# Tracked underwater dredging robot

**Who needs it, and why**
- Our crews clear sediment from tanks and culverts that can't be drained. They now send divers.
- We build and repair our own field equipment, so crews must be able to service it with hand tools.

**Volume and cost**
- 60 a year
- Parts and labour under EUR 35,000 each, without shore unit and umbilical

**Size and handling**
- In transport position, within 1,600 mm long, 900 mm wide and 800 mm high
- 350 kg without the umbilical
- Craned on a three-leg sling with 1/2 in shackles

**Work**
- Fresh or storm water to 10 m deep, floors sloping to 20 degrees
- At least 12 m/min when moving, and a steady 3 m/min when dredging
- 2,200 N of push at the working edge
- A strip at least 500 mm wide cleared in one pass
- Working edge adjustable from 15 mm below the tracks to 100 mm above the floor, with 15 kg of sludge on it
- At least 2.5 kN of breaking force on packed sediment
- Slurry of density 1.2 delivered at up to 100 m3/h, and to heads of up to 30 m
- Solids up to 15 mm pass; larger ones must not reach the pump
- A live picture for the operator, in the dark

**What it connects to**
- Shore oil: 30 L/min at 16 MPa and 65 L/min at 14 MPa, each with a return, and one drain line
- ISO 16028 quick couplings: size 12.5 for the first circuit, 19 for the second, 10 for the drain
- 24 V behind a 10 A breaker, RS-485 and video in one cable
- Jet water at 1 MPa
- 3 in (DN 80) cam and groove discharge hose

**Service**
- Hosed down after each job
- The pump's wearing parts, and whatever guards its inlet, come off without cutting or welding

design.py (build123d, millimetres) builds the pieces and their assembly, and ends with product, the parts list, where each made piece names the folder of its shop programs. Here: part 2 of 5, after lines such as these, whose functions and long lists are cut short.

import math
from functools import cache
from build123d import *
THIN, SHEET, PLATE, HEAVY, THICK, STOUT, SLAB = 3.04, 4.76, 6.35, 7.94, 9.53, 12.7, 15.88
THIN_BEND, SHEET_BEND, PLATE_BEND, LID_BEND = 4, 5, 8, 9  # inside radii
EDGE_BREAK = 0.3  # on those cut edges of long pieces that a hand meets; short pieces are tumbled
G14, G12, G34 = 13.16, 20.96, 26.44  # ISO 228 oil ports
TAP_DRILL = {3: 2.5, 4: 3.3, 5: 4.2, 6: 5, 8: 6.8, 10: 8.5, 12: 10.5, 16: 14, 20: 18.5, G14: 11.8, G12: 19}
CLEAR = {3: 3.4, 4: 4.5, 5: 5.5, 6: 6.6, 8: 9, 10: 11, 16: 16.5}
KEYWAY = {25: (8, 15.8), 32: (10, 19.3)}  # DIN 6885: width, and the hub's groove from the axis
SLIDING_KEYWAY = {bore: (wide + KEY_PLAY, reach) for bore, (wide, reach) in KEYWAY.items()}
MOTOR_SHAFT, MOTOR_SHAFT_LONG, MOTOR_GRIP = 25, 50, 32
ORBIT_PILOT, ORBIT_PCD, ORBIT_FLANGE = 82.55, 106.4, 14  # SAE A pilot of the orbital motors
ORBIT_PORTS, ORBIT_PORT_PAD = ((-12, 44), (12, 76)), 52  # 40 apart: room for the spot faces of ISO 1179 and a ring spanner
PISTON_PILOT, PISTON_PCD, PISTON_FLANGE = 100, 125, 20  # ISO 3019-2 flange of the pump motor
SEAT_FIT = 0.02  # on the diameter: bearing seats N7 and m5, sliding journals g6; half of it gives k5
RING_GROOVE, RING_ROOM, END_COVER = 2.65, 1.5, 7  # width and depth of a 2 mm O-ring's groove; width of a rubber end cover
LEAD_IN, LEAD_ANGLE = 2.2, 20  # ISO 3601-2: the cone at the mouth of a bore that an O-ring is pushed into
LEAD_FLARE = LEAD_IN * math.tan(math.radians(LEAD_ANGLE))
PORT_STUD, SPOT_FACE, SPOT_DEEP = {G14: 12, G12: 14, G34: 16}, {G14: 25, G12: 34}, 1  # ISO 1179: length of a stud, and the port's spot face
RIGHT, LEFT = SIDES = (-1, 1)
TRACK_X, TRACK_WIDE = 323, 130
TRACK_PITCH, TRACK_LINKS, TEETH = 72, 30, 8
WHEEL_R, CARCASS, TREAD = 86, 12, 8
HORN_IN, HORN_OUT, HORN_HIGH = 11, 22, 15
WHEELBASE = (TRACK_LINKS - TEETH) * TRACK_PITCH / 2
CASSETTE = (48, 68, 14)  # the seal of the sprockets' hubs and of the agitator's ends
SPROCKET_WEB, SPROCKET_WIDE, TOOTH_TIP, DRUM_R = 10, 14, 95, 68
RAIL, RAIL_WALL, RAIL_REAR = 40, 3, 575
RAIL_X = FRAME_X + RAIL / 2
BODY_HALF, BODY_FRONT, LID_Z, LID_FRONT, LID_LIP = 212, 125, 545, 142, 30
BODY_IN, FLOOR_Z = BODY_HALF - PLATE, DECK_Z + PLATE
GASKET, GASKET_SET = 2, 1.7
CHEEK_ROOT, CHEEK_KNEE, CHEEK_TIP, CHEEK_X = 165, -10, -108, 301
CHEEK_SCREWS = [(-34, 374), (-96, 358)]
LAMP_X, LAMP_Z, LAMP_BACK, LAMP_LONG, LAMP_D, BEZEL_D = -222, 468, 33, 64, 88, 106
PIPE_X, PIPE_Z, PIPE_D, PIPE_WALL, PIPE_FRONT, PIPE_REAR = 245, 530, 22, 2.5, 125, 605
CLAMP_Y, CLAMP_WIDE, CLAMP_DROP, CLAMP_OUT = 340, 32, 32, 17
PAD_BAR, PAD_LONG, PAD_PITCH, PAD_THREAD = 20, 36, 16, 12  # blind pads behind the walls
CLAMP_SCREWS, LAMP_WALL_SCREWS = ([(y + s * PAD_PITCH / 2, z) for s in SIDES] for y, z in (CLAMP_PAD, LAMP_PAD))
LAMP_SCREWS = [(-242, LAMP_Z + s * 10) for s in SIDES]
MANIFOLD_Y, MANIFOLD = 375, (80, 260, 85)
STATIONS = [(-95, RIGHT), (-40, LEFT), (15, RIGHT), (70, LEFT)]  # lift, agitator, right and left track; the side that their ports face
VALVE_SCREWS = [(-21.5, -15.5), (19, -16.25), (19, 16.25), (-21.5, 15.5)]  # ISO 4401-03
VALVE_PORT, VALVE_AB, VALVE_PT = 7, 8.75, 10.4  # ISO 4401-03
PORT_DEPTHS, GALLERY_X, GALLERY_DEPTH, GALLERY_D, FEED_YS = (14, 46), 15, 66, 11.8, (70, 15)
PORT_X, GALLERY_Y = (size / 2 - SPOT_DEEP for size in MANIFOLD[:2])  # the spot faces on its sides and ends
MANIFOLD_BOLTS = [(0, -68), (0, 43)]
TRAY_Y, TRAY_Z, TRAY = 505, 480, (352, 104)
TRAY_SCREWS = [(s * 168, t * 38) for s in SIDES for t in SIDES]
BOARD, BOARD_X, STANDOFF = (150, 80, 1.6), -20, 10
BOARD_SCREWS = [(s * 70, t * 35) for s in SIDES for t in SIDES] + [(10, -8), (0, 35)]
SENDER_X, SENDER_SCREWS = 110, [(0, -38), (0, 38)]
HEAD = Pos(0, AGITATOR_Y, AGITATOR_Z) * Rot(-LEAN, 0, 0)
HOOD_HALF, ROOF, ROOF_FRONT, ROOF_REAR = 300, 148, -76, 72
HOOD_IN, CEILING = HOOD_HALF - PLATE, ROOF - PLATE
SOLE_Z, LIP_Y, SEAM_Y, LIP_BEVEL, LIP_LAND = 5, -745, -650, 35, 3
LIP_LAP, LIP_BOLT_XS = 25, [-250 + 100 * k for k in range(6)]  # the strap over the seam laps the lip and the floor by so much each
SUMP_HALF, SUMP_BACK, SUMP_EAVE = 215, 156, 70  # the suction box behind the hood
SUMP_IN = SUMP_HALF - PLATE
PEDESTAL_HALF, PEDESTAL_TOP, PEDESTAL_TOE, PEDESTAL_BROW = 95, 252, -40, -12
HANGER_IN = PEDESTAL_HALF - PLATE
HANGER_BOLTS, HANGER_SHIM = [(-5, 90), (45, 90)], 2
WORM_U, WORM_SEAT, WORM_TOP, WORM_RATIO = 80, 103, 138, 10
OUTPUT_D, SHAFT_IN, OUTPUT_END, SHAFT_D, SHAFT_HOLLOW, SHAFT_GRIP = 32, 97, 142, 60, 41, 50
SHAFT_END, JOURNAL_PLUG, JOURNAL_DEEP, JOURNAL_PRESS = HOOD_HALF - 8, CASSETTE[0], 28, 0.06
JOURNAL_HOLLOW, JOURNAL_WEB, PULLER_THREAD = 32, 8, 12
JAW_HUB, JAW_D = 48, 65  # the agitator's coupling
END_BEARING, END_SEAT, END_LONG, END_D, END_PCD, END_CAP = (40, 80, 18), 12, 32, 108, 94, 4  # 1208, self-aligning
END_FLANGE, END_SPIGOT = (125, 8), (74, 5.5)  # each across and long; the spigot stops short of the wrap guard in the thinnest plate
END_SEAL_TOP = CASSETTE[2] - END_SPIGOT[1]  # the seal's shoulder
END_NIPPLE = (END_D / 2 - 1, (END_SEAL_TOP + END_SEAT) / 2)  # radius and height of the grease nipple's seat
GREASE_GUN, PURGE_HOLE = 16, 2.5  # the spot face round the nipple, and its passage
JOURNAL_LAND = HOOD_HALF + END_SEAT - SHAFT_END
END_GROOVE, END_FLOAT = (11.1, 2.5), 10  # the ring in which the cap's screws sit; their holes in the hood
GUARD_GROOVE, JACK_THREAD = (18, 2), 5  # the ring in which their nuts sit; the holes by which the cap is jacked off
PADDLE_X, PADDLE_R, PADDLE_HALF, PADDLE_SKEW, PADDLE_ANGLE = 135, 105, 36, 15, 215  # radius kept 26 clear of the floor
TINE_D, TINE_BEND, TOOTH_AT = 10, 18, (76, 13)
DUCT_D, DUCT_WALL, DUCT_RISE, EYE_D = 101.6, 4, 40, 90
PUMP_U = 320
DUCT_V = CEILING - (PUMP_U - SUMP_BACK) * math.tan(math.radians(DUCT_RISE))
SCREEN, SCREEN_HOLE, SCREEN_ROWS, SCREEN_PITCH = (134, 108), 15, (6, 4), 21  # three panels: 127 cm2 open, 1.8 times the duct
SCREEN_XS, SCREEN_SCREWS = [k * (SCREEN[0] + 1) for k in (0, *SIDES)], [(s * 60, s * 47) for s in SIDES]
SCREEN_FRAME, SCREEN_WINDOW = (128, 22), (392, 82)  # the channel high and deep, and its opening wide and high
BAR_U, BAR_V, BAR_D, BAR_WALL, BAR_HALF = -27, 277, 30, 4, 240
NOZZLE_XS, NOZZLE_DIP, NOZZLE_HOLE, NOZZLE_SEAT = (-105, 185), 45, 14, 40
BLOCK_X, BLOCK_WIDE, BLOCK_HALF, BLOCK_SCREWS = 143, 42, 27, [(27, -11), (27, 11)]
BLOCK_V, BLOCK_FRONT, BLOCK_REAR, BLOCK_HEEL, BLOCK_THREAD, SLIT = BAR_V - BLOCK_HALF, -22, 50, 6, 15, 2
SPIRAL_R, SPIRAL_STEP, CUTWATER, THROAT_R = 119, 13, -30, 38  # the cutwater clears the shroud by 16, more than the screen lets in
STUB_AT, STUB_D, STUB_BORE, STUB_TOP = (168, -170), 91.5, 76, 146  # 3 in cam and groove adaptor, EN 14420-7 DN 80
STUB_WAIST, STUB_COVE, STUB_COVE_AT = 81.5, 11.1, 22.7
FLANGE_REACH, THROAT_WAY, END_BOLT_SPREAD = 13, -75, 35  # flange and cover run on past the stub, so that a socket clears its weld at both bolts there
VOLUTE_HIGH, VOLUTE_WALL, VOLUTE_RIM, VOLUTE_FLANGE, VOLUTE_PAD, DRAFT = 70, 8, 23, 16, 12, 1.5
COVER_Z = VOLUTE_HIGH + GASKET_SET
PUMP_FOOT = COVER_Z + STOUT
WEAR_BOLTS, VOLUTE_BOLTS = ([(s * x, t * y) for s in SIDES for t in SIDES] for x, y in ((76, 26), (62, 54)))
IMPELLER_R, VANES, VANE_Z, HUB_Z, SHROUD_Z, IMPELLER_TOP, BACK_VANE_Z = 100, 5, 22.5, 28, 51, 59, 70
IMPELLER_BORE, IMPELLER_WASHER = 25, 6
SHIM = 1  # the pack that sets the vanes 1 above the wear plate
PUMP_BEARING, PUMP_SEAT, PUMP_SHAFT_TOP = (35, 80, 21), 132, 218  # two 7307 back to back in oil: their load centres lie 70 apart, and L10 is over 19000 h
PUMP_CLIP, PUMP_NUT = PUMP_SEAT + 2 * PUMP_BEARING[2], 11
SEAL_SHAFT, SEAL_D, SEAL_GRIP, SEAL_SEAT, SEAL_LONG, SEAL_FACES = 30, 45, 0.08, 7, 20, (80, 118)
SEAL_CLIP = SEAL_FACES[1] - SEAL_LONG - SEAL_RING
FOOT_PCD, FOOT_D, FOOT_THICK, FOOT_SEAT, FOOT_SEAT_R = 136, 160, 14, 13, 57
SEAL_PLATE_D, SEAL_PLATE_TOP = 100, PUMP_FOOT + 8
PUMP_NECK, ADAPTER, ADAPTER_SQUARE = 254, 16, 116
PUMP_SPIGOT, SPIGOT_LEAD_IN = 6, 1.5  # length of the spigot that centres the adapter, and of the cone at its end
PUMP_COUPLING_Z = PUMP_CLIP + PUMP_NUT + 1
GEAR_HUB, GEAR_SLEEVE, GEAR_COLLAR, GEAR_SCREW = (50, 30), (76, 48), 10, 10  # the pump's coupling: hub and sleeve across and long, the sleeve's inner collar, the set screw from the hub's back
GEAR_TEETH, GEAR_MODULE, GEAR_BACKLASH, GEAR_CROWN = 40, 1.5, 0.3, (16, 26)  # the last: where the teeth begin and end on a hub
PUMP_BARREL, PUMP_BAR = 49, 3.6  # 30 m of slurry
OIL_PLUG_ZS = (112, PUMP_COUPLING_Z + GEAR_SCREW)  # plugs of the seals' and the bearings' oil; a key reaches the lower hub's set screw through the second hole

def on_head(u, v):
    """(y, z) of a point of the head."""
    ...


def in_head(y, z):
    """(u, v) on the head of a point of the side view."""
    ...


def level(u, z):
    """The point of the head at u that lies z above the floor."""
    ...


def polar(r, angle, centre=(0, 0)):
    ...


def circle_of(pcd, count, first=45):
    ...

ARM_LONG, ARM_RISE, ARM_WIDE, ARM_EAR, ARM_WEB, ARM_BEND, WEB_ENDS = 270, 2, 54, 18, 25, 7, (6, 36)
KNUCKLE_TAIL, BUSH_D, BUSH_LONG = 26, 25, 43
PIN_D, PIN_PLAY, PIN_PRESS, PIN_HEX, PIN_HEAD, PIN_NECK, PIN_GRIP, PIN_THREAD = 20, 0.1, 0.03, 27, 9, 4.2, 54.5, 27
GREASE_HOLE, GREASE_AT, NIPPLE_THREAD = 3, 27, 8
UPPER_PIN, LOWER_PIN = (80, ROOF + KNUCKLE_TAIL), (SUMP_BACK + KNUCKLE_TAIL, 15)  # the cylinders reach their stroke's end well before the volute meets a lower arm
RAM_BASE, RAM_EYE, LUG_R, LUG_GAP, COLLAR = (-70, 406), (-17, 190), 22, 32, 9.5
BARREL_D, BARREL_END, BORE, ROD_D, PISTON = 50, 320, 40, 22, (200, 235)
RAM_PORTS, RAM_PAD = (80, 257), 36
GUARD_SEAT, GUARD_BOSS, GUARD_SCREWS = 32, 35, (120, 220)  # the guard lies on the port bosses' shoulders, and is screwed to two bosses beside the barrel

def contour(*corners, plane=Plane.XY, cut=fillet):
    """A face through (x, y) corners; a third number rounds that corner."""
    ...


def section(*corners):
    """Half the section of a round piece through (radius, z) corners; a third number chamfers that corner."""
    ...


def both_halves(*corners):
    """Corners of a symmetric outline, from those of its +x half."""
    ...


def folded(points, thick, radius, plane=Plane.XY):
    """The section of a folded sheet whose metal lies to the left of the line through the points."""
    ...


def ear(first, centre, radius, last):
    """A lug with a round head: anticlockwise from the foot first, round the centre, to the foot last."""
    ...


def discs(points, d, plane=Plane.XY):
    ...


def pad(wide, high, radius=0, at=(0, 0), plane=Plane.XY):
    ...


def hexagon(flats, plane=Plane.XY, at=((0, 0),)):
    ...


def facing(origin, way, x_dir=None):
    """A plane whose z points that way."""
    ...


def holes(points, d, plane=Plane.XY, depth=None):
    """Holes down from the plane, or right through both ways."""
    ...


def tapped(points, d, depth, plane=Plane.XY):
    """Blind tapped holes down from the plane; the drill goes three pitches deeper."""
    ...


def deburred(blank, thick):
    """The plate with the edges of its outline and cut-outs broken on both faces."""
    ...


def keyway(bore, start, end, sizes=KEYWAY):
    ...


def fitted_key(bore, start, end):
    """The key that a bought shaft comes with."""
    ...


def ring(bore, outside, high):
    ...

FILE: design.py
def cheek(side):
    """Flares from the body's wall to the outside of the cylinder's lug."""
    flare = math.atan2(CHEEK_X - BODY_HALF, CHEEK_ROOT - CHEEK_KNEE)
    slant = Plane((BODY_HALF, CHEEK_ROOT, 0), x_dir=(math.sin(flare), -math.cos(flare), 0), z_dir=(-math.cos(flare), -math.sin(flare), 0))
    run, (y, z) = math.hypot(CHEEK_X - BODY_HALF, CHEEK_ROOT - CHEEK_KNEE) - 16, RAM_BASE
    foot, low, high = 265, 318, 440
    with BuildPart() as part:
        extrude(folded([(BODY_HALF, CHEEK_ROOT), (CHEEK_X, CHEEK_KNEE), (CHEEK_X, CHEEK_TIP)], SHEET, SHEET_BEND, Plane.XY.offset(foot)), high - foot)
        extrude(contour((0, foot), (run, low), (run + 40, low), (run + 40, foot), plane=slant), 40, both=True, mode=Mode.SUBTRACT)
        extrude(contour((CHEEK_KNEE, foot), (CHEEK_KNEE, low), (CHEEK_TIP, low), (CHEEK_TIP, foot), plane=Plane.YZ), 400, mode=Mode.SUBTRACT)
        extrude(contour((CHEEK_TIP, z - 30), (y + 20, z - 20, 12), (y + 20, high), (CHEEK_TIP, high), plane=Plane.YZ), 400, mode=Mode.SUBTRACT)
        holes(CHEEK_SCREWS, 6, Plane.YZ)  # for hose clips; screws blank them
        if side == RIGHT:
            mirror(about=Plane.YZ, mode=Mode.REPLACE)
    return part.part


def make_right_cheek():
    return cheek(RIGHT)


def make_left_cheek():
    return cheek(LEFT)


def make_lamp_bracket():
    with BuildPart() as part:
        extrude(folded([(LAMP_SCREWS[0][0] - 12, LAMP_BACK), (-BODY_HALF, LAMP_BACK), (-BODY_HALF, LAMP_WALL_SCREWS[1][0] + 12)], SHEET, SHEET_BEND, Plane.XY.offset(LAMP_Z)), 25, both=True)
        holes(LAMP_WALL_SCREWS, CLEAR[6], Plane.YZ)
        holes(LAMP_SCREWS, CLEAR[6], Plane.XZ)
    return part.part


def make_side_pipe():
    return ring(PIPE_D - 2 * PIPE_WALL, PIPE_D, PIPE_REAR - PIPE_FRONT)


def pipe_clamp_outline():
    """x points away from the wall and y up, from the pipe's axis."""
    foot, low = BODY_HALF - PIPE_X, -CLAMP_DROP - 10
    return contour((foot, low), (CLAMP_OUT, low), (CLAMP_OUT, 8), (8, 19), (-10, 19), (-21, 8), (-21, -20, 8), (foot, -20))


def make_pipe_clamp():  # two screws draw the slit shut
    with BuildPart() as part:
        extrude(pipe_clamp_outline(), CLAMP_WIDE / 2, both=True)
        holes([(0, 0)], PIPE_D)
        extrude(pad(SLIT, 100, at=(0, -50)), CLAMP_WIDE, both=True, mode=Mode.SUBTRACT)
        holes([(-CLAMP_DROP, s * PAD_PITCH / 2) for s in SIDES], CLEAR[6], Plane.YZ)
    return part.part


# ---------------------------------------------------------------- under the lid
def manifold_drillings():
    """(mouth, way in, drill, depth, thread or None, its depth) of each hole in the manifold, from the middle of its top; an oil port's mouth lies on its spot face."""
    half, end, high = PORT_X, GALLERY_Y, MANIFOLD[2]
    down, slant = (0, 0, -1), math.radians(10)
    rows = [((s * GALLERY_X, t * end, -GALLERY_DEPTH), (0, -t, 0), GALLERY_D, end + 2, G14, PORT_STUD[G14] + 1) for s in SIDES for t in SIDES]
    rows += [((s * half, y, -GALLERY_DEPTH), (-s, 0, 0), GALLERY_D, half - GALLERY_X, None, 0) for s, y in zip(SIDES, FEED_YS)]
    rows += [((s * half, y, -GALLERY_DEPTH), (-s, 0, 0), TAP_DRILL[G12], PORT_STUD[G12] + 4, G12, PORT_STUD[G12] + 1) for s, y in zip(SIDES, FEED_YS)]
    rows += [((x, y, -high), (0, 0, 1), TAP_DRILL[8], 16, 8, 12) for x, y in MANIFOLD_BOLTS]
    for y, side in STATIONS:
        rows += [((dx, y + dy, 0), down, TAP_DRILL[5], 13, 5, 10) for dx, dy in VALVE_SCREWS]
        rows += [((0, y + s * VALVE_PT, 0), (s * math.sin(slant), 0, -math.cos(slant)), VALVE_PORT, GALLERY_DEPTH + 2, None, 0) for s in SIDES]
        for x, depth in zip((side * VALVE_AB, -side * VALVE_AB), PORT_DEPTHS):
            rows += [((x, y, 0), down, VALVE_PORT, depth + 2, None, 0), ((side * half, y, -depth), (-side, 0, 0), VALVE_PORT, half - side * x, None, 0),
                     ((side * half, y, -depth), (-side, 0, 0), TAP_DRILL[G14], PORT_STUD[G14] + 4, G14, PORT_STUD[G14] + 1)]
    return rows


def make_manifold():
    with BuildPart() as part:
        extrude(pad(*MANIFOLD[:2]), -MANIFOLD[2])
        for mouth, way, d, depth, thread, thread_depth in manifold_drillings():
            point = d / 2 / math.tan(math.radians(59))
            steps = [(thread / 2, -2), (thread / 2, thread_depth), (d / 2, thread_depth)] if thread else [(d / 2, -2)]
            plane = facing(mouth, way)
            revolve(plane * section((0, -2), *steps, (d / 2, depth), (0, depth + point)), Axis(mouth, way), mode=Mode.SUBTRACT)
            if thread in SPOT_FACE:
                holes([(0, 0)], SPOT_FACE[thread], plane, SPOT_DEEP)
    return part.part


def make_tray_ledge():
    x = TRAY_SCREWS[-1][0]
    with BuildPart() as part:
        extrude(contour((x - 12, -TRAY[1] / 2, 4), (BODY_IN, -TRAY[1] / 2), (BODY_IN, TRAY[1] / 2), (x - 12, TRAY[1] / 2, 4)), PLATE)
        holes(TRAY_SCREWS[2:], 5)
    return part.part


def make_tray():
    with BuildPart() as part:
        extrude(pad(*TRAY, 5), SHEET)
        holes(TRAY_SCREWS, CLEAR[5])
        holes([(BOARD_X + x, y) for x, y in BOARD_SCREWS], 3)
        holes([(SENDER_X + x, y) for x, y in SENDER_SCREWS], 4)
    return part.part


def make_driver_board():
    with BuildPart() as part:
        extrude(pad(*BOARD[:2]), BOARD[2])
        holes(BOARD_SCREWS, 3.2)
    return part.part


# ---------------------------------------------------------------- lift
def arm_blank():
    """A channel along y from its rear pin, open underneath."""
    half, top = ARM_WIDE / 2, ARM_WEB + SHEET
    with BuildPart() as part:
        extrude(folded([(half, -ARM_EAR), (half, top), (-half, top), (-half, -ARM_EAR)], SHEET, ARM_BEND, Plane.XZ.offset(-ARM_EAR)), ARM_LONG + 2 * ARM_EAR)
        with BuildSketch(Plane.YZ):
            with Locations((-ARM_LONG / 2, -0.5)):
                SlotOverall(ARM_LONG + 2 * ARM_EAR, 2 * ARM_EAR - 1)
            with Locations((-WEB_ENDS[0], 0)):
                Rectangle(ARM_LONG - sum(WEB_ENDS), top + 2, align=(Align.MAX, Align.MIN))
        extrude(amount=ARM_WIDE, both=True, mode=Mode.INTERSECT)
        holes([(0, 0), (-ARM_LONG, 0)], PIN_D, Plane.YZ)
        holes([(-ARM_LONG / 2, -6)], 6, Plane.YZ)  # for a hose tie
    return part.part


def make_arm():
    return deburred(arm_blank(), SHEET)


def make_bush():
    outside = BUSH_D / 2 + 0.025
    with BuildPart() as part:
        revolve(section((PIN_D / 2, -BUSH_LONG / 2, 0.4), (outside, -BUSH_LONG / 2, 0.6), (outside, BUSH_LONG / 2, 0.6), (PIN_D / 2, BUSH_LONG / 2, 0.4)), Axis.Z)
        extrude(discs([(0, 0)], PIN_D + 1.6), 2, both=True, mode=Mode.SUBTRACT)  # grease groove
    return part.part


def make_pivot_pin():
    """Its neck is pressed into the first lug, and the washer is drawn against its shoulder; grease goes in at its head."""
    r, neck, land, end = (PIN_D - PIN_PLAY) / 2, (PIN_D + PIN_PRESS) / 2, -PIN_GRIP - 2.5, -PIN_GRIP - PIN_THREAD
    with BuildPart() as part:
        revolve(section((0, end), (8, end, 1.5), (8, land - 3.15), (6.5, land - 3.15), (6.5, land), (8, land), (8, -PIN_GRIP), (r, -PIN_GRIP, 0.5),
                        (r, -PIN_NECK - 0.4), (neck, -PIN_NECK), (neck, 0), (16, 0), (16, PIN_HEAD - 2), (13, PIN_HEAD), (0, PIN_HEAD)), Axis.Z)
        extrude(hexagon(PIN_HEX), 100, both=True, mode=Mode.INTERSECT)
        holes([(0, 0)], 6, Plane.XY.offset(PIN_HEAD), NIPPLE_THREAD)
        holes([(0, 0)], TAP_DRILL[6], Plane.XY.offset(PIN_HEAD), PIN_HEAD + GREASE_AT + GREASE_HOLE)
        holes([(0, -GREASE_AT)], GREASE_HOLE, Plane.XZ, PIN_D)
    return part.part


def make_pin_collar():
    with BuildPart() as part:
        revolve(section((PIN_D / 2 + 0.25, 0, 0.5), (16, 0, 0.5), (16, COLLAR, 0.5), (PIN_D / 2 + 0.25, COLLAR, 0.5)), Axis.Z)
    return part.part


def make_ram_guard():
    """The right cylinder's ports stand up through it; z runs along the cylinder."""
    outer, inner, top, start = BARREL_D / 2 + 3 + THIN, GUARD_BOSS + THIN, GUARD_SEAT + THIN, 58
    with BuildPart() as part:
        extrude(folded([(inner, -12), (inner, top), (-outer, top), (-outer, -45)], THIN, THIN_BEND, Plane.XY.offset(start)), BARREL_END - start)
        extrude(contour((-45, 110), (2, BARREL_END), (-50, BARREL_END), (-50, 110), plane=Plane.YZ), -40, mode=Mode.SUBTRACT)
        holes([(0, z) for z in RAM_PORTS], 29, Plane.XZ)
        holes([(0, z) for z in GUARD_SCREWS], 9, Plane.YZ.offset(inner), THIN)
    return part.part


# ---------------------------------------------------------------- hood; side plates are drawn in (u, v)
def hood_side_blank():
    with BuildPart() as part:
        extrude(contour((ROOF_FRONT, ROOF), in_head(LIP_Y, SOLE_Z + 10), in_head(LIP_Y, SOLE_Z), level(ROOF_REAR, SOLE_Z), (ROOF_REAR, ROOF)), PLATE)
        with BuildSketch():  # the end housing finds its place on the shaft before it is tightened
            Circle(END_SPIGOT[0] / 2 + 2)
            for angle in (45, 135):
                SlotCenterToCenter(END_PCD, END_FLOAT, rotation=angle)
        extrude(amount=PLATE, mode=Mode.SUBTRACT)
    return part.part


def make_hood_side():
    return deburred(hood_side_blank(), PLATE)


def roof_blank():
    """Its tongue carries pedestal and pump, its ears the arms' knuckles."""
    with BuildPart() as part:
        extrude(contour(*both_halves((HOOD_IN, ROOF_FRONT), (HOOD_IN, UPPER_PIN[0] + 24, 3), (RAIL_X - 26, UPPER_PIN[0] + 24, 3), (RAIL_X - 26, ROOF_REAR),
                                     (PEDESTAL_HALF, ROOF_REAR), (PEDESTAL_HALF, PUMP_U + 100, 40))), PLATE)
        holes([(0, WORM_U)], JAW_D + 8)
        holes([(0, PUMP_U)], EYE_D)
        holes([(x, PUMP_U + y) for x, y in WEAR_BOLTS + VOLUTE_BOLTS], CLEAR[8])
    return part.part


def make_roof():
    return deburred(roof_blank(), PLATE)


def make_hood_floor():
    """Floor and back of the suction box in one fold."""
    wing_y = on_head(*level(ROOF_REAR, SOLE_Z))[0]
    sole = Plane(HEAD.inverse() * Pos(0, 0, SOLE_Z))
    with BuildPart() as part:
        extrude(folded([in_head(SEAM_Y, SOLE_Z), level(SUMP_BACK, SOLE_Z), (SUMP_BACK, CEILING)], PLATE, PLATE_BEND, Plane.YZ), SUMP_IN, both=True)
        extrude(contour(*both_halves((HOOD_IN, SEAM_Y), (HOOD_IN, wing_y + 2)), plane=sole), PLATE)
        for s in SIDES:
            extrude(contour((s * PEDESTAL_HALF, SUMP_EAVE), (s * SUMP_HALF, SUMP_EAVE), (s * SUMP_HALF, ROOF), (s * PEDESTAL_HALF, ROOF), plane=Plane.XZ), -SUMP_BACK - 1, mode=Mode.SUBTRACT)
        back = Plane.XZ.offset(-SUMP_BACK)
        with BuildSketch(back):
            with Locations((0, DUCT_V)):
                SlotOverall(112, 86, rotation=90)
        extrude(amount=PLATE, mode=Mode.SUBTRACT)
    return part.part


def make_lip():
    """Along y from its cutting edge."""
    with BuildPart() as part:
        extrude(contour((0, 0), (SEAM_Y - LIP_Y, 0), (SEAM_Y - LIP_Y, HEAVY), ((HEAVY - LIP_LAND) / math.tan(math.radians(LIP_BEVEL)), HEAVY), (0, LIP_LAND), plane=Plane.YZ), HOOD_IN - 1, both=True)
        holes([(x, SEAM_Y - LIP_Y - LIP_LAP / 2) for x in LIP_BOLT_XS], 8)
    return part.part


def make_lip_strap():  # the lip is screwed up against it, its top level with the floor's
    with BuildPart() as part:
        extrude(pad(2 * HOOD_IN, 2 * LIP_LAP), THICK)
        holes([(x, -LIP_LAP / 2) for x in LIP_BOLT_XS], CLEAR[8])
    return part.part


def make_hood_wing():
    with BuildPart() as part:
        extrude(contour(*both_halves(((HOOD_IN - SUMP_IN) / 2, level(ROOF_REAR, SOLE_Z + PLATE)[1]), ((HOOD_IN - SUMP_IN) / 2, CEILING))), PLATE)
    return part.part


def make_sump_side():
    with BuildPart() as part:
        extrude(contour(level(ROOF_REAR, SOLE_Z + PLATE), level(ROOF_REAR + 3, SOLE_Z + PLATE), level(ROOF_REAR + 3, SOLE_Z), (*level(SUMP_BACK, SOLE_Z), PLATE + PLATE_BEND),
                        (SUMP_BACK, SUMP_EAVE), (ROOF_REAR, CEILING)), PLATE)
    return part.part


SUMP_SLOPE = Vector(0, SUMP_BACK - ROOF_REAR, SUMP_EAVE - CEILING)


def make_sump_lid():  # lies on the slope from the roof's rear edge to the eave
    with BuildPart() as part:
        extrude(contour(*both_halves(((SUMP_HALF - PEDESTAL_HALF) / 2, 0), ((SUMP_HALF - PEDESTAL_HALF) / 2, SUMP_SLOPE.length))), PLATE)
    return part.part


def make_hanger():
    with BuildPart() as part:
        extrude(contour((-30, CEILING), (-22, 68, 8), (SUMP_BACK - PLATE, 68), (SUMP_BACK - PLATE, CEILING)), PLATE)
        holes(HANGER_BOLTS, 12)
    return part.part


def pedestal_line():
    rake = math.atan2(PEDESTAL_BROW - PEDESTAL_TOE, PEDESTAL_TOP - ROOF)
    return [(SUMP_BACK, ROOF), (SUMP_BACK, PEDESTAL_TOP), (PEDESTAL_BROW, PEDESTAL_TOP), (PEDESTAL_TOE + PLATE * math.sin(rake) * math.tan(rake), ROOF + PLATE * math.sin(rake))]


def make_pedestal():
    top = Plane.XY.offset(PEDESTAL_TOP)
    with BuildPart() as part:
        extrude(folded(pedestal_line(), PLATE, PLATE_BEND, Plane.YZ), HANGER_IN, both=True)
        holes([(0, WORM_U)], ORBIT_PILOT + 0.45, top, PLATE)
        holes([(x, WORM_U + y) for x, y in circle_of(ORBIT_PCD, 4)], CLEAR[10], top, PLATE)
    return part.part


def make_motor_ring():  # under the pedestal's top, for the motor's bolts
    with BuildPart() as part:
        extrude(pad(108, 108, 16), SLAB)
        holes([(0, 0)], JAW_D + 8)
        holes(circle_of(ORBIT_PCD, 4), 10)
    return part.part

def make_pedestal_side():
    with BuildPart() as part:
        extrude(contour((PEDESTAL_TOE, ROOF), (SUMP_BACK, ROOF), (SUMP_BACK, PEDESTAL_TOP, PLATE + PLATE_BEND), (PEDESTAL_BROW, PEDESTAL_TOP, PLATE + PLATE_BEND)), PLATE)
    return part.part


def make_hood_lug():
    with BuildPart() as part:
        extrude(ear((RAM_EYE[0] + 32, ROOF), RAM_EYE, LUG_R, (RAM_EYE[0] - 40, ROOF)), PLATE)
        extrude(contour((RAM_EYE[0], ROOF), (UPPER_PIN[0] - RAIL / 2, ROOF), (UPPER_PIN[0] - RAIL / 2, UPPER_PIN[1]), (RAM_EYE[0], UPPER_PIN[1])), PLATE)  # a gusset to the arm's knuckle
        holes([RAM_EYE], PIN_D)
    return part.part


DUCT_LONG = math.hypot(PUMP_U - SUMP_BACK, CEILING - DUCT_V)


def make_duct():  # along y from the suction box to the pump's eye
    rise = math.radians(DUCT_RISE)
    with BuildPart() as part:
        extrude(discs([(0, 0)], DUCT_D, Plane.XZ.offset(DUCT_D)), -DUCT_LONG - 2 * DUCT_D)
        holes([(0, 0)], DUCT_D - 2 * DUCT_WALL, Plane.XZ)
        split(bisect_by=facing((0, 0, 0), (0, math.cos(rise), -math.sin(rise))))
        split(bisect_by=facing((0, DUCT_LONG, 0), (0, -math.sin(rise), -math.cos(rise))))
    return part.part


def make_screen_frame():  # a channel across the suction box; it holds the screens off the back, so that every hole draws
    high, deep = SCREEN_FRAME
    with BuildPart() as part:
        extrude(folded([(high / 2, 0), (high / 2, deep), (-high / 2, deep), (-high / 2, 0)], SHEET, SHEET_BEND, Plane.YZ), SUMP_IN, both=True)
        extrude(pad(*SCREEN_WINDOW, 5, plane=Plane.XY.offset(deep)), -SHEET, mode=Mode.SUBTRACT)
        holes([(middle + x, v) for middle in SCREEN_XS for x, v in SCREEN_SCREWS], 6)
    return part.part


def make_screen():
    """Passes solids to 15 mm. A strip between two rows bears 5 kN or more, and a paddle that nips a stone stalls at 3.3 kN.
    The outer panels come out over the half shafts, and the middle one slides after them, with the drive in place."""
    with BuildPart() as part:
        with BuildSketch():
            RectangleRounded(*SCREEN, 3)
            with GridLocations(SCREEN_PITCH, SCREEN_PITCH, *SCREEN_ROWS):
                Circle(SCREEN_HOLE / 2, mode=Mode.SUBTRACT)
        extrude(amount=HEAVY)
        holes(SCREEN_SCREWS, CLEAR[6])
    return part.part


# ---------------------------------------------------------------- nozzle bar
def make_bar_bracket():
    """x from the pedestal's side, y from the bar's axis."""
    reach = BLOCK_X + BLOCK_WIDE / 2 - PEDESTAL_HALF
    with BuildPart() as part:
        extrude(contour((0, 18), (reach, 18, 3), (reach, 50, 3), (0, 95)), PLATE)
        holes([(BLOCK_X - PEDESTAL_HALF + x, y) for y, x in BLOCK_SCREWS], CLEAR[6])
    return part.part


def bar_half(*corners):
    """One half of a clamp; x to the rear and y up, from the bar's axis."""
    with BuildSketch() as sketch:
        add(contour(*corners))
        Circle(BAR_D / 2, mode=Mode.SUBTRACT)
    return sketch.sketch


def bar_clamp_outline():
    heel = BLOCK_REAR - BLOCK_HEEL
    return bar_half((BLOCK_FRONT, SLIT / 2), (heel - 8, SLIT / 2, 30), (heel, -SLIT / 2), (BLOCK_REAR, -SLIT / 2), (BLOCK_REAR, 24), (-6, 24), (BLOCK_FRONT, 6))


def bar_saddle_outline():
    return bar_half((BLOCK_FRONT, -BLOCK_HALF), (BLOCK_REAR, -BLOCK_HALF), (BLOCK_REAR, -SLIT / 2), (BLOCK_FRONT, -SLIT / 2))


def make_bar_clamp():  # rests on its heel, and two screws from below draw it down on the bar
    with BuildPart() as part:
        extrude(bar_clamp_outline(), BLOCK_WIDE / 2, both=True)
        tapped(BLOCK_SCREWS, 6, BLOCK_THREAD, Plane.XZ.offset(-SLIT / 2))
    return part.part


def make_bar_saddle():
    with BuildPart() as part:
        extrude(bar_saddle_outline(), BLOCK_WIDE / 2, both=True)
        holes(BLOCK_SCREWS, CLEAR[6], Plane.XZ)
    return part.part


def make_nozzle_bar():
    with BuildPart() as part:
        extrude(discs([(0, 0)], BAR_D, Plane.YZ), BAR_HALF, both=True)
        holes([(0, 0)], BAR_D - 2 * BAR_WALL, Plane.YZ)
        holes([(x, 0) for x in NOZZLE_XS], NOZZLE_HOLE, Plane.XY.offset(BAR_D), BAR_D)
    return part.part


def make_nozzle_boss():
    spigot, inside = NOZZLE_HOLE / 2 - 0.1, BAR_D / 2 - BAR_WALL
    with BuildPart() as part:
        revolve(section((4, inside), (spigot, inside, 0.5), (spigot, BAR_D / 2), (11, BAR_D / 2), (11, NOZZLE_SEAT, 1), (4, NOZZLE_SEAT)), Axis.Z)
        tapped([(0, 0)], G14, 12, Plane.XY.offset(NOZZLE_SEAT))
    return part.part


# ---------------------------------------------------------------- agitator; round pieces are drawn along its axis from the hood's middle
def make_half_shaft():
    floor = SHAFT_END - JOURNAL_DEEP
    with BuildPart() as part:
        revolve(section((OUTPUT_D / 2, SHAFT_IN, 1), (SHAFT_D / 2, SHAFT_IN, 1), (SHAFT_D / 2, SHAFT_END, 0.8), (JOURNAL_PLUG / 2, SHAFT_END, 0.5), (JOURNAL_PLUG / 2, floor),
                        (SHAFT_HOLLOW / 2, floor), (SHAFT_HOLLOW / 2, SHAFT_IN + SHAFT_GRIP), (OUTPUT_D / 2, SHAFT_IN + SHAFT_GRIP)), Axis.Z)
        keyway(OUTPUT_D, SHAFT_IN, SHAFT_IN + SHAFT_GRIP, SLIDING_KEYWAY)
    return part.part


def shaft_journal(stock=0):
    """Plug, seal land and bearing seat, from the bearing's shoulder; stock is left on all three for the grinder."""
    plug, land, journal = ((d + fit) / 2 + stock for d, fit in ((JOURNAL_PLUG, JOURNAL_PRESS), (CASSETTE[0], 0), (END_BEARING[0], SEAT_FIT)))
    foot, top, hollow = -JOURNAL_LAND - JOURNAL_DEEP, END_BEARING[2], JOURNAL_HOLLOW / 2
    with BuildPart() as part:
        revolve(section((0, -JOURNAL_WEB), (hollow, -JOURNAL_WEB), (hollow, foot), (plug, foot, 1 + stock), (plug, -JOURNAL_LAND), (land, -JOURNAL_LAND + 0.5),
                        (land, -1.5 - 3 * stock), (land - stock - 0.5, 0), (journal, 0), (journal, top, 1 + stock), (0, top)), Axis.Z)
        tapped([(0, 0)], 10, PULLER_THREAD, Plane.XY.offset(top))
    return part.part


def make_shaft_journal():  # pressed into the half shaft's end, which it shuts; the seal runs on its hard, rust-proof land, and a puller in its thread draws it when that is worn
    return shaft_journal()


def make_paddle():
    """x points away from the shaft; the saddle suits the blade's skew."""
    saddle = 40
    with BuildPart() as part:
        with BuildSketch():
            add(contour((20, -24), (PADDLE_R - 6, -PADDLE_HALF, 2), (PADDLE_R - 6, PADDLE_HALF, 8), (20, 24)))
            with Locations((SHAFT_D / 2 + 0.05 - saddle, 0)):
                Circle(saddle, mode=Mode.SUBTRACT)
        extrude(amount=HEAVY / 2, both=True)
        holes([TOOTH_AT], 8)
    return part.part


TINE = [(36, 23), (93, 31), (93, -14)]


def make_paddle_rod():
    with BuildPart() as part:
        with BuildLine() as path:
            FilletPolyline(*TINE, radius=TINE_BEND)
        sweep(discs([(0, 0)], TINE_D, facing(path.line @ 0, path.line % 0)), path.line)
    return part.part


END_NIPPLE_AT = facing((END_NIPPLE[0], 0, END_NIPPLE[1]), (1, 0, 0), (0, 1, 0))


def make_end_housing():  # an O-ring in its mouth seals on the cap's spigot; grease from the nipple at its rear fills it, and drives grit out past the seal
    seat, groove, race = (END_BEARING[1] - SEAT_FIT) / 2, END_BEARING[1] / 2 + 1.15, END_SEAT + END_BEARING[2]
    seal, spigot, flange, foot = CASSETTE[1] / 2, END_SPIGOT[0] / 2, END_FLANGE[0] / 2, -END_SPIGOT[1]
    with BuildPart() as part:
        revolve(section((seal, foot, 0.8), (spigot, foot, 0.5), (spigot, 0), (flange, 0, 0.5), (flange, END_FLANGE[1], 1.5), (END_D / 2, END_FLANGE[1]), (END_D / 2, END_LONG, 0.5),
                        (groove, END_LONG), (groove, race), (seat, race, 0.3), (seat, END_SEAT), (seal - 1.5, END_SEAT), (seal - 1.5, END_SEAL_TOP), (seal, END_SEAL_TOP)), Axis.Z)
        holes(circle_of(END_PCD, 4), CLEAR[6])
        holes([(0, 0)], GREASE_GUN, END_NIPPLE_AT, END_NIPPLE[0] - flange)
        tapped([(0, 0)], 6, NIPPLE_THREAD, END_NIPPLE_AT)
        holes([(0, 0)], PURGE_HOLE, END_NIPPLE_AT, END_NIPPLE[0] - seal + 2)
    return part.part


def make_end_cap():
    seat, spigot = END_BEARING[1] / 2 - 0.03, END_SEAT + END_BEARING[2] - END_LONG
    with BuildPart() as part:
        revolve(section((0, 0), (36, 0), (36, spigot), (seat, spigot, 0.5), (seat, 0), (END_D / 2, 0), (END_D / 2, END_CAP + END_GROOVE[1], 0.5), (0, END_CAP + END_GROOVE[1])), Axis.Z)
        add(Pos(0, 0, END_CAP) * ring(END_PCD - END_GROOVE[0], END_PCD + END_GROOVE[0], END_GROOVE[1]), mode=Mode.SUBTRACT)
        holes(circle_of(END_PCD, 4), CLEAR[6])
        holes(circle_of(END_PCD, 4, 0), JACK_THREAD)
    return part.part


def wrap_guard_blank():
    with BuildPart() as part:
        extrude(discs([(0, 0)], 120), HEAVY)
        holes([(0, 0)], SHAFT_D + 2)
    return part.part


def make_wrap_guard():  # keeps rags off the end seal
    with BuildPart() as part:
        add(wrap_guard_blank())
        add(ring(END_PCD - GUARD_GROOVE[0], END_PCD + GUARD_GROOVE[0], GUARD_GROOVE[1]), mode=Mode.SUBTRACT)
        holes(circle_of(END_PCD, 4), CLEAR[6])
    return part.part


def make_agitator_coupling():  # two jaw joints with a spacer between them take up 1 mm of offset and 2 degrees; drawn as one
    long = PEDESTAL_TOP - 9 - WORM_SEAT
    with BuildPart() as part:
        revolve(section((MOTOR_SHAFT / 2, 0, 0.5), (JAW_HUB / 2, 0, 1), (JAW_HUB / 2, 30), (JAW_D / 2, 30, 1), (JAW_D / 2, long - 30, 1), (JAW_HUB / 2, long - 30), (JAW_HUB / 2, long, 1),
                        (MOTOR_SHAFT / 2, long, 0.5)), Axis.Z)
        for z in (long / 2 - 28, long / 2 + 12):
            add(Pos(0, 0, z) * ring(JAW_D - 2, JAW_D + 1, 16), mode=Mode.SUBTRACT)
        keyway(MOTOR_SHAFT, 0, long)
    return part.part


def gear_teeth(z, play=0):
    pitch, half, taper = GEAR_TEETH * GEAR_MODULE / 2, math.pi * GEAR_MODULE / 4 + play / 2, math.tan(math.radians(20))
    root, tip = pitch - 1.25 * GEAR_MODULE + play, pitch + GEAR_MODULE + play
    tooth = [(r, math.degrees(s * (half - (r - pitch) * taper) / r)) for r, s in ((root, -1), (tip, -1), (tip, 1), (root, 1))]
    return contour(*[polar(r, angle + 360 * k / GEAR_TEETH) for k in range(GEAR_TEETH) for r, angle in tooth], plane=Plane.XY.offset(z))


GEAR_SCREW_AT = facing((GEAR_HUB[0] / 2, 0, GEAR_SCREW), (1, 0, 0))
GEAR_THREAD = GEAR_HUB[0] / 2 - KEYWAY[MOTOR_SHAFT][1]


def make_coupling_hub():  # its set screw bears on the key
    r, long = GEAR_HUB[0] / 2, GEAR_HUB[1]
    with BuildPart() as part:
        revolve(section((0, 0), (r, 0, 1), (r, long, 1), (0, long)), Axis.Z)
        extrude(gear_teeth(GEAR_CROWN[0]), GEAR_CROWN[1] - GEAR_CROWN[0])
        holes([(0, 0)], MOTOR_SHAFT)
        chamfer(part.edges().filter_by(GeomType.CIRCLE).group_by(SortBy.RADIUS)[0], 0.5)
        keyway(MOTOR_SHAFT, 0, long, SLIDING_KEYWAY)
        holes([(0, 0)], 8, GEAR_SCREW_AT, GEAR_THREAD)
    return part.part


def make_pump_coupling():  # the sleeve rocks on the teeth of both hubs, and so takes up 0.35 of offset, 1 degree a hub and 1 along the axis
    r, long = GEAR_SLEEVE[0] / 2, GEAR_SLEEVE[1]
    with BuildPart() as part:
        revolve(section((0, -long / 2), (r, -long / 2, 2), (r, long / 2, 2), (0, long / 2)), Axis.Z)
        holes([(0, 0)], GEAR_HUB[0] + 3)
        for s in SIDES:
            extrude(gear_teeth(s * GEAR_COLLAR / 2, GEAR_BACKLASH), s * long, mode=Mode.SUBTRACT)
            revolve(section((0, s * (long / 2 - 4)), (r - 10, s * (long / 2 - 4)), (r - 5, s * long / 2), (0, s * long / 2)), Axis.Z, mode=Mode.SUBTRACT)  # lead-in
    return part.part


# ---------------------------------------------------------------- pump but for its cover and stub
SPIRAL = [((sx * SPIRAL_STEP / 2, sy * SPIRAL_STEP / 2), SPIRAL_R + k * SPIRAL_STEP) for k, (sx, sy) in enumerate([(-1, -1), (-1, 1), (1, 1), (1, -1)])]
FLANGE_END = polar(FLANGE_REACH, THROAT_WAY, STUB_AT)


def throat_angles(end):
    """Directions, from the centre of the throat's round end."""
    centre, radius = SPIRAL[3]
    tip = polar(SPIRAL_R, CUTWATER, SPIRAL[0][0])
    outer = math.atan2(end[1] - centre[1], end[0] - centre[0]) + math.acos((radius - THROAT_R) / math.dist(centre, end))
    inner = math.atan2(tip[1] - end[1], tip[0] - end[0]) + math.acos(THROAT_R / math.dist(tip, end))
    return math.degrees(outer), math.degrees(inner)


def scroll(grow, z=0, nose=5, end=STUB_AT):
    """The water's way: a four-centre spiral and its throat, grown outward by so much."""
    outer, inner = throat_angles(end)
    (centre, radius), way = SPIRAL[0], Vector(polar(1, inner - 90))
    foot = Vector(polar(THROAT_R + grow, inner, end))
    along = (Vector(centre) - foot).dot(way)
    tip = foot + way * (along - math.sqrt((radius + grow) ** 2 - (Vector(centre) - foot).length ** 2 + along ** 2))
    turns = [math.degrees(math.atan2(tip.Y - centre[1], tip.X - centre[0])), -90, -180, -270, outer - 360]
    with BuildSketch(Plane.XY.offset(z)) as sketch:
        with BuildLine():
            for (c, r), a, b in zip(SPIRAL, turns, turns[1:]):
                CenterArc(c, r + grow, a, b - a)
            CenterArc(end, THROAT_R + grow, outer, inner - 360 - outer)
            Line(polar(SPIRAL[3][1] + grow, outer, SPIRAL[3][0]), polar(THROAT_R + grow, outer, end))
            Line(foot, tip)
        make_face()
        fillet(sketch.vertices().sort_by_distance(tip)[0], nose)
    return sketch.sketch


def cover_bolts():
    outer, land = throat_angles(FLANGE_END)[0], VOLUTE_RIM - 8
    return ([polar(SPIRAL[k][1] + land, a, SPIRAL[k][0]) for k, angles in enumerate([(-55,), (-100, -150), (160, 112), (68, 25)]) for a in angles]
            + [polar(THROAT_R + land, THROAT_WAY + s * END_BOLT_SPREAD, FLANGE_END) for s in SIDES] + [polar(75, outer + 90, polar(THROAT_R + land, outer, FLANGE_END))])


VOLUTE_DRAFT = math.tan(math.radians(DRAFT))


def volute_outside(stock=0):
    """As cast, with stock on underside and rim, or as machined, with the edges of both broken."""
    under = VOLUTE_HIGH - VOLUTE_FLANGE
    foot, rim = VOLUTE_WALL - (under + stock) * VOLUTE_DRAFT, VOLUTE_RIM + stock * VOLUTE_DRAFT
    edge = [(0, -stock)] if stock else [(EDGE_BREAK, 0), (0, EDGE_BREAK)]
    with BuildPart() as part:
        loft([*[scroll(foot - back, z) for back, z in edge], scroll(VOLUTE_WALL, under)], ruled=True)
        loft([scroll(VOLUTE_RIM - VOLUTE_FLANGE * VOLUTE_DRAFT, under, end=FLANGE_END), *[scroll(rim - back, VOLUTE_HIGH - z, end=FLANGE_END) for back, z in reversed(edge)]], ruled=True)
        fillet(part.faces().filter_by(Axis.Z).sort_by(Axis.Z)[1].inner_wires().edges(), 3)
    return part.part


def volute_hollow(stock=0):
    floor = VOLUTE_PAD - 2
    with BuildPart() as part:
        loft([scroll(-(VOLUTE_HIGH - floor) * VOLUTE_DRAFT, floor), scroll(stock * VOLUTE_DRAFT, VOLUTE_HIGH + stock)], ruled=True)
        fillet(part.edges().group_by(Axis.Z)[0], 3)
        for inside, outside in ((0, 68), (92, 99)):  # the wear plate's seats
            revolve(section((max(inside - 2.5, 0), floor), (outside + 2.5, floor), (outside - 1.25 * stock, VOLUTE_PAD + stock), (inside and inside + 1.25 * stock, VOLUTE_PAD + stock)), Axis.Z, mode=Mode.SUBTRACT)
    return part.part


def make_volute():
    with BuildPart() as part:
        add(volute_outside())
        add(volute_hollow(), mode=Mode.SUBTRACT)
        holes([(0, 0)], EYE_D)
        holes(WEAR_BOLTS, CLEAR[8])
        holes(VOLUTE_BOLTS, 8)
        holes(cover_bolts(), 8, Plane.XY.offset(VOLUTE_HIGH), VOLUTE_FLANGE + 1)
    return part.part


def make_wear_plate():  # four studs are welded on its back, so that its working face is whole
    with BuildPart() as part:
        extrude(discs([(0, 0)], 2 * IMPELLER_R + 2), THICK)
        holes([(0, 0)], EYE_D)
    return part.part


def impeller_casting(stock=0):
    """Five vanes, swept back against its clockwise turn, hang under the shroud; five on its back take thrust off the bearings and grit off the seal."""
    with BuildPart() as part:
        revolve(contour((0, HUB_Z - stock), (22, HUB_Z - stock), (25, SHROUD_Z, 4), (IMPELLER_R + stock, SHROUD_Z), (IMPELLER_R + stock * 1.3, IMPELLER_TOP), (0, IMPELLER_TOP), plane=Plane.XZ), Axis.Z)
        with BuildSketch(Plane.XY.offset(SHROUD_Z)) as vane:
            SlotArc(Edge.make_three_point_arc(polar(42, 0), polar(69, 48), polar(92, 85)), 9)
        with BuildSketch(Plane.XY.offset(IMPELLER_TOP)) as back_vane:
            with Locations((65, 0)):
                SlotOverall(60, 8)
        blades = [extrude(vane.sketch, VANE_Z - stock - SHROUD_Z, taper=DRAFT, mode=Mode.PRIVATE), extrude(back_vane.sketch, BACK_VANE_Z + stock - IMPELLER_TOP, taper=DRAFT, mode=Mode.PRIVATE)]
        with PolarLocations(0, VANES):
            add(blades)
        fillet(part.edges().filter_by(lambda e: round(e.center().Z, 2) in (SHROUD_Z, IMPELLER_TOP) and 30 < math.hypot(*tuple(e @ 0.5)[:2]) < IMPELLER_R - 1), 3)
    return part.part


def make_impeller():  # balanced to G 6.3 by grinding the shroud, which is not drawn
    with BuildPart() as part:
        add(impeller_casting())
        holes([(0, 0)], IMPELLER_BORE)
        keyway(IMPELLER_BORE, HUB_Z, IMPELLER_TOP)
    return part.part


def make_volute_gasket():
    with BuildPart() as part:
        extrude(scroll(VOLUTE_RIM, end=FLANGE_END), GASKET)
        extrude(scroll(0), GASKET, mode=Mode.SUBTRACT)
        holes(cover_bolts(), CLEAR[8])
    return part.part


def volute_cover_blank():
    with BuildPart() as part:
        extrude(scroll(VOLUTE_RIM + 6, nose=8, end=FLANGE_END), STOUT)
        holes([(0, 0)], SEAL_PLATE_D - 2)
        holes([STUB_AT], 2 * THROAT_R)
        holes(cover_bolts(), CLEAR[8])
    return part.part


def make_volute_cover():  # bored after welding, with a lead-in for the seal plate's O-ring
    bore = SEAL_PLATE_D / 2
    with BuildPart() as part:
        add(volute_cover_blank())
        revolve(section((0, 0), (bore, 0), (bore, STOUT - LEAD_IN), (bore + LEAD_FLARE, STOUT), (0, STOUT)), Axis.Z, mode=Mode.SUBTRACT)
    return part.part


def make_discharge_stub():  # takes a 3 in cam and groove coupler, whose gasket seals on its top
    r, long = STUB_D / 2, STUB_TOP - round(PUMP_FOOT)
    with BuildPart() as part:
        revolve(section((STUB_BORE / 2, 0), (r, 0), (r, long, 1.5), (STUB_BORE / 2, long, 0.5)), Axis.Z)
        revolve(discs([(STUB_WAIST / 2 + STUB_COVE, long - STUB_COVE_AT)], 2 * STUB_COVE, Plane.XZ), Axis.Z, mode=Mode.SUBTRACT)
    return part.part


SEAL_PLATE_RINGS = [(SEAL_PLATE_D, COVER_Z + 5), (110, PUMP_FOOT + 3)]  # bore and foot of the O-ring that seals in the cover, and of that in the housing


def make_seal_plate():
    seat_top, top, spigot, flange = SEAL_FACES[0] + SEAL_SEAT, SEAL_PLATE_TOP, *(d / 2 - 0.03 for d, _ in SEAL_PLATE_RINGS)
    with BuildPart() as part:
        revolve(section((SEAL_D / 2, COVER_Z, 1), (spigot, COVER_Z, 1), (spigot, PUMP_FOOT), (flange, PUMP_FOOT), (flange, top, 0.5), (SEAL_SHAFT / 2 + 1.5, top), (SEAL_SHAFT / 2 + 1.5, seat_top),
                        (SEAL_D / 2, seat_top)), Axis.Z)
        for d, z in SEAL_PLATE_RINGS:
            add(Pos(0, 0, z) * ring(d - 2 * RING_ROOM, d, RING_GROOVE), mode=Mode.SUBTRACT)
    return part.part


def pump_housing_outside(stock=0):
    """Corners of the cast foot, barrel and neck flange."""
    return [(FOOT_D / 2 + stock, PUMP_FOOT - stock), (FOOT_D / 2 + stock, PUMP_FOOT + FOOT_THICK - stock / 5), (PUMP_BARREL, PUMP_FOOT + FOOT_THICK + 6.8, 4),
            (PUMP_BARREL, PUMP_NECK - 20, 4), (73 + stock, PUMP_NECK - 15 + stock / 5), (73 + stock, PUMP_NECK + stock)]


def make_pump_housing():  # the cone on its spigot spreads the O-ring that lies in the adapter's mouth
    seat, seal_top, bore = (PUMP_BEARING[1] - SEAT_FIT) / 2, SEAL_FACES[1] + SEAL_SEAT, SEAL_PLATE_RINGS[1][0] / 2
    spigot, top, flare = PISTON_PILOT / 2 - 0.03, PUMP_NECK + PUMP_SPIGOT, SPIGOT_LEAD_IN * math.tan(math.radians(LEAD_ANGLE))
    with BuildPart() as part:
        revolve(contour((0, PUMP_FOOT), *pump_housing_outside(), (spigot, PUMP_NECK), (spigot, top - SPIGOT_LEAD_IN), (spigot - flare, top), (0, top), plane=Plane.XZ), Axis.Z)
        revolve(section((0, PUMP_FOOT), (bore + LEAD_FLARE, PUMP_FOOT), (bore, PUMP_FOOT + LEAD_IN), (bore, SEAL_PLATE_TOP), (38, SEAL_PLATE_TOP),
                        (38, SEAL_FACES[1] - 1), (SEAL_D / 2, SEAL_FACES[1] - 1, 0.5), (SEAL_D / 2, seal_top), (18, seal_top),
                        (18, PUMP_SEAT - 4), (35, PUMP_SEAT - 4), (35, PUMP_SEAT), (seat, PUMP_SEAT), (seat, PUMP_CLIP), (41.75, PUMP_CLIP), (41.75, PUMP_CLIP + 2.65), (seat, PUMP_CLIP + 2.65),
                        (seat, PUMP_CLIP + 8), (41, PUMP_CLIP + 10), (41, top), (0, top)), Axis.Z, mode=Mode.SUBTRACT)
        holes(circle_of(FOOT_PCD, 4, 0), CLEAR[8], Plane.XY.offset(PUMP_FOOT + 20), 20)
        add(Pos(0, 0, PUMP_FOOT + FOOT_SEAT) * ring(2 * FOOT_SEAT_R, FOOT_D + 1, 7), mode=Mode.SUBTRACT)  # the nuts' seat
        holes(circle_of(PISTON_PCD, 4), 10, Plane.XY.offset(PUMP_NECK), 20)
        for z in OIL_PLUG_ZS:
            holes([(0, 0)], 8, facing((*polar(PUMP_BARREL + 1, 45), z), (1, 1, 0)), 14)
    return part.part


SHAFT_KEYS = [(IMPELLER_BORE, HUB_Z + 2, 28), (MOTOR_SHAFT, PUMP_SHAFT_TOP - 30, 28)]  # shaft, lower end and length of each key


def key_outline(shaft, start, long, out):
    with BuildSketch(Plane.YZ.offset(out)) as sketch:
        with Locations((0, start + long / 2)):
            SlotOverall(long, KEYWAY[shaft][0], rotation=90)
    return sketch.sketch


KEY_FLOOR = {25: 8.5}  # DIN 6885: the shaft's groove from the axis


def make_pump_shaft():  # the seals' rubber bellows slide on over the cone at the impeller's shoulder
    crest, journal, spigot, seal = PUMP_BEARING[0] / 2, (PUMP_BEARING[0] + SEAT_FIT / 2) / 2, (MOTOR_SHAFT - SEAT_FIT) / 2, SEAL_SHAFT / 2
    with BuildPart() as part:
        revolve(section((0, -1), (8, -1, 1.5), (8, HUB_Z - 2.5), (6.5, HUB_Z - 2.5), (6.5, HUB_Z + 0.65), (spigot, HUB_Z + 0.65, 0.5), (spigot, IMPELLER_TOP + SHIM),
                        (seal - LEAD_FLARE, IMPELLER_TOP + SHIM), (seal, IMPELLER_TOP + SHIM + LEAD_IN),
                        (seal, SEAL_CLIP - 1.5), (seal - 0.7, SEAL_CLIP - 1.5), (seal - 0.7, SEAL_CLIP + 0.1), (seal, SEAL_CLIP + 0.1), (seal, PUMP_SEAT - 3), (22, PUMP_SEAT - 3), (22, PUMP_SEAT),
                        (journal, PUMP_SEAT), (journal, PUMP_CLIP - 3.65), (crest - 1.2, PUMP_CLIP - 3.65), (crest - 1.2, PUMP_CLIP - 0.5), (crest, PUMP_CLIP - 0.5), (crest, PUMP_COUPLING_Z, 1),
                        (spigot, PUMP_COUPLING_Z), (spigot, PUMP_SHAFT_TOP, 1), (0, PUMP_SHAFT_TOP)), Axis.Z)
        for shaft, start, long in SHAFT_KEYS:
            extrude(key_outline(shaft, start, long, KEY_FLOOR[shaft]), 10, mode=Mode.SUBTRACT)
    return part.part


def make_motor_adapter():  # an O-ring in each mouth seals on a spigot
    with BuildPart() as part:
        extrude(pad(ADAPTER_SQUARE, ADAPTER_SQUARE, 14), ADAPTER)
        holes([(0, 0)], PISTON_PILOT)
        for z in (RING_GROOVE, ADAPTER):
            holes([(0, 0)], PISTON_PILOT + 2 * RING_ROOM, Plane.XY.offset(z), RING_GROOVE)
        holes(circle_of(PISTON_PCD, 4), CLEAR[10])
    return part.part


# ---------------------------------------------------------------- bought units
def track_stations(step, first=0):
    """Places round the track, x across and z outward from its inner face, from the top of the sprocket backward."""
    wrap, places = TEETH * TRACK_PITCH / 2, []
    for k in range(round(TRACK_LINKS * TRACK_PITCH / step)):
        half, run = divmod(first + k * step, wrap + WHEELBASE)
        turn = Rot(-180 * half, 0, 0) * Pos(0, WHEELBASE / 2, 0)
        places.append(turn * (Rot(-180 * run / wrap, 0, 0) if run < wrap else Pos(0, wrap - run, 0) * Rot(180, 0, 0)) * Pos(0, 0, WHEEL_R))
    return places


def make_track():
    with BuildPart() as bar:
        extrude(contour(*both_halves((9, CARCASS - 2), (5, CARCASS + TREAD)), plane=Plane.YZ), TRACK_WIDE / 2 - 4, both=True)
        extrude(pad(6, 20, plane=Plane.XY.offset(CARCASS + TREAD)), -3, mode=Mode.SUBTRACT)
    with BuildPart() as horns:
        for s in SIDES:
            extrude(contour(*both_halves((13, 3), (5, -HORN_HIGH)), plane=Plane.YZ.offset(s * HORN_IN)), s * (HORN_OUT - HORN_IN))
    with BuildPart() as part:
        with BuildSketch(Plane.YZ):
            SlotCenterToCenter(WHEELBASE, 2 * (WHEEL_R + CARCASS))
            SlotCenterToCenter(WHEELBASE, 2 * WHEEL_R, mode=Mode.SUBTRACT)
        extrude(amount=TRACK_WIDE / 2, both=True)
        add([place * bar.part for place in track_stations(TRACK_PITCH / 2)] + [place * horns.part for place in track_stations(TRACK_PITCH, TRACK_PITCH / 2)])
        with Locations(*track_stations(TRACK_PITCH)):
            Box(SPROCKET_WIDE + 4, 32, 2 * (TOOTH_TIP - WHEEL_R + 1), mode=Mode.SUBTRACT)  # pockets for the sprocket's teeth
    return part.part


def shaft_room():
    """A motor's journal and thrust bearing."""
    revolve(section((0, -10), (15.05, -10), (15.05, 19.9), (22.05, 19.9), (22.05, 30), (0, 30)), Axis.Z, mode=Mode.SUBTRACT)

def orbit_motor(neck, gear_set):
    """Stands on its flange, the shaft toward -z and the ports toward +y."""
    top = neck + gear_set
    with BuildPart() as part:
        extrude(pad(98, 98, 12), ORBIT_FLANGE)
        extrude(discs([(0, 0)], ORBIT_PILOT), -6)
        revolve(section((0, ORBIT_FLANGE), (42, ORBIT_FLANGE), (40, ORBIT_FLANGE + 3), (40, neck), (50, neck, 3), *[c for z in (neck + 30, top - 26, top - 10) for c in ((50, z - 0.7), (49.2, z), (50, z + 0.7))],
                        (50, top, 2), (0, top)), Axis.Z)
        extrude(pad(58, 68, 4, at=(0, (ORBIT_PORTS[0][1] + ORBIT_PORTS[1][1]) / 2), plane=Plane.XZ), -ORBIT_PORT_PAD)
        extrude(pad(34, 12, 2, at=(0, ORBIT_FLANGE + 14), plane=Plane.XZ), 41)
        extrude(hexagon(13, Plane.XY.offset(top), circle_of(76, 7, 90)), 6)
        extrude(discs([(0, 0)], 22, Plane.XY.offset(top)), 6)
        extrude(hexagon(14, Plane.XY.offset(top), [(19, -4)]), 4)
        extrude(discs([(-4, 27), (30, -30)], 9, Plane.XY.offset(top)), 3)
        holes(circle_of(ORBIT_PCD, 4), CLEAR[10], Plane.XY.offset(ORBIT_FLANGE), ORBIT_FLANGE)
        holes(ORBIT_PORTS, G12, Plane.XZ.offset(-ORBIT_PORT_PAD), -14)
        shaft_room()
    return part.part


def make_travel_motor():
    return orbit_motor(82, 78)


def make_agitator_motor():
    return orbit_motor(92, 76)


@cache
def make_motor_shaft():
    with BuildPart() as part:
        revolve(section((0, -MOTOR_SHAFT_LONG), (MOTOR_SHAFT / 2 - 0.01, -MOTOR_SHAFT_LONG, 1), (MOTOR_SHAFT / 2 - 0.01, -8.5), (15, -8.5), (15, 20), (22, 20), (22, 29.9), (0, 29.9)), Axis.Z)
        fitted_key(MOTOR_SHAFT, -MOTOR_SHAFT_LONG + 2, -18)
    return part.part
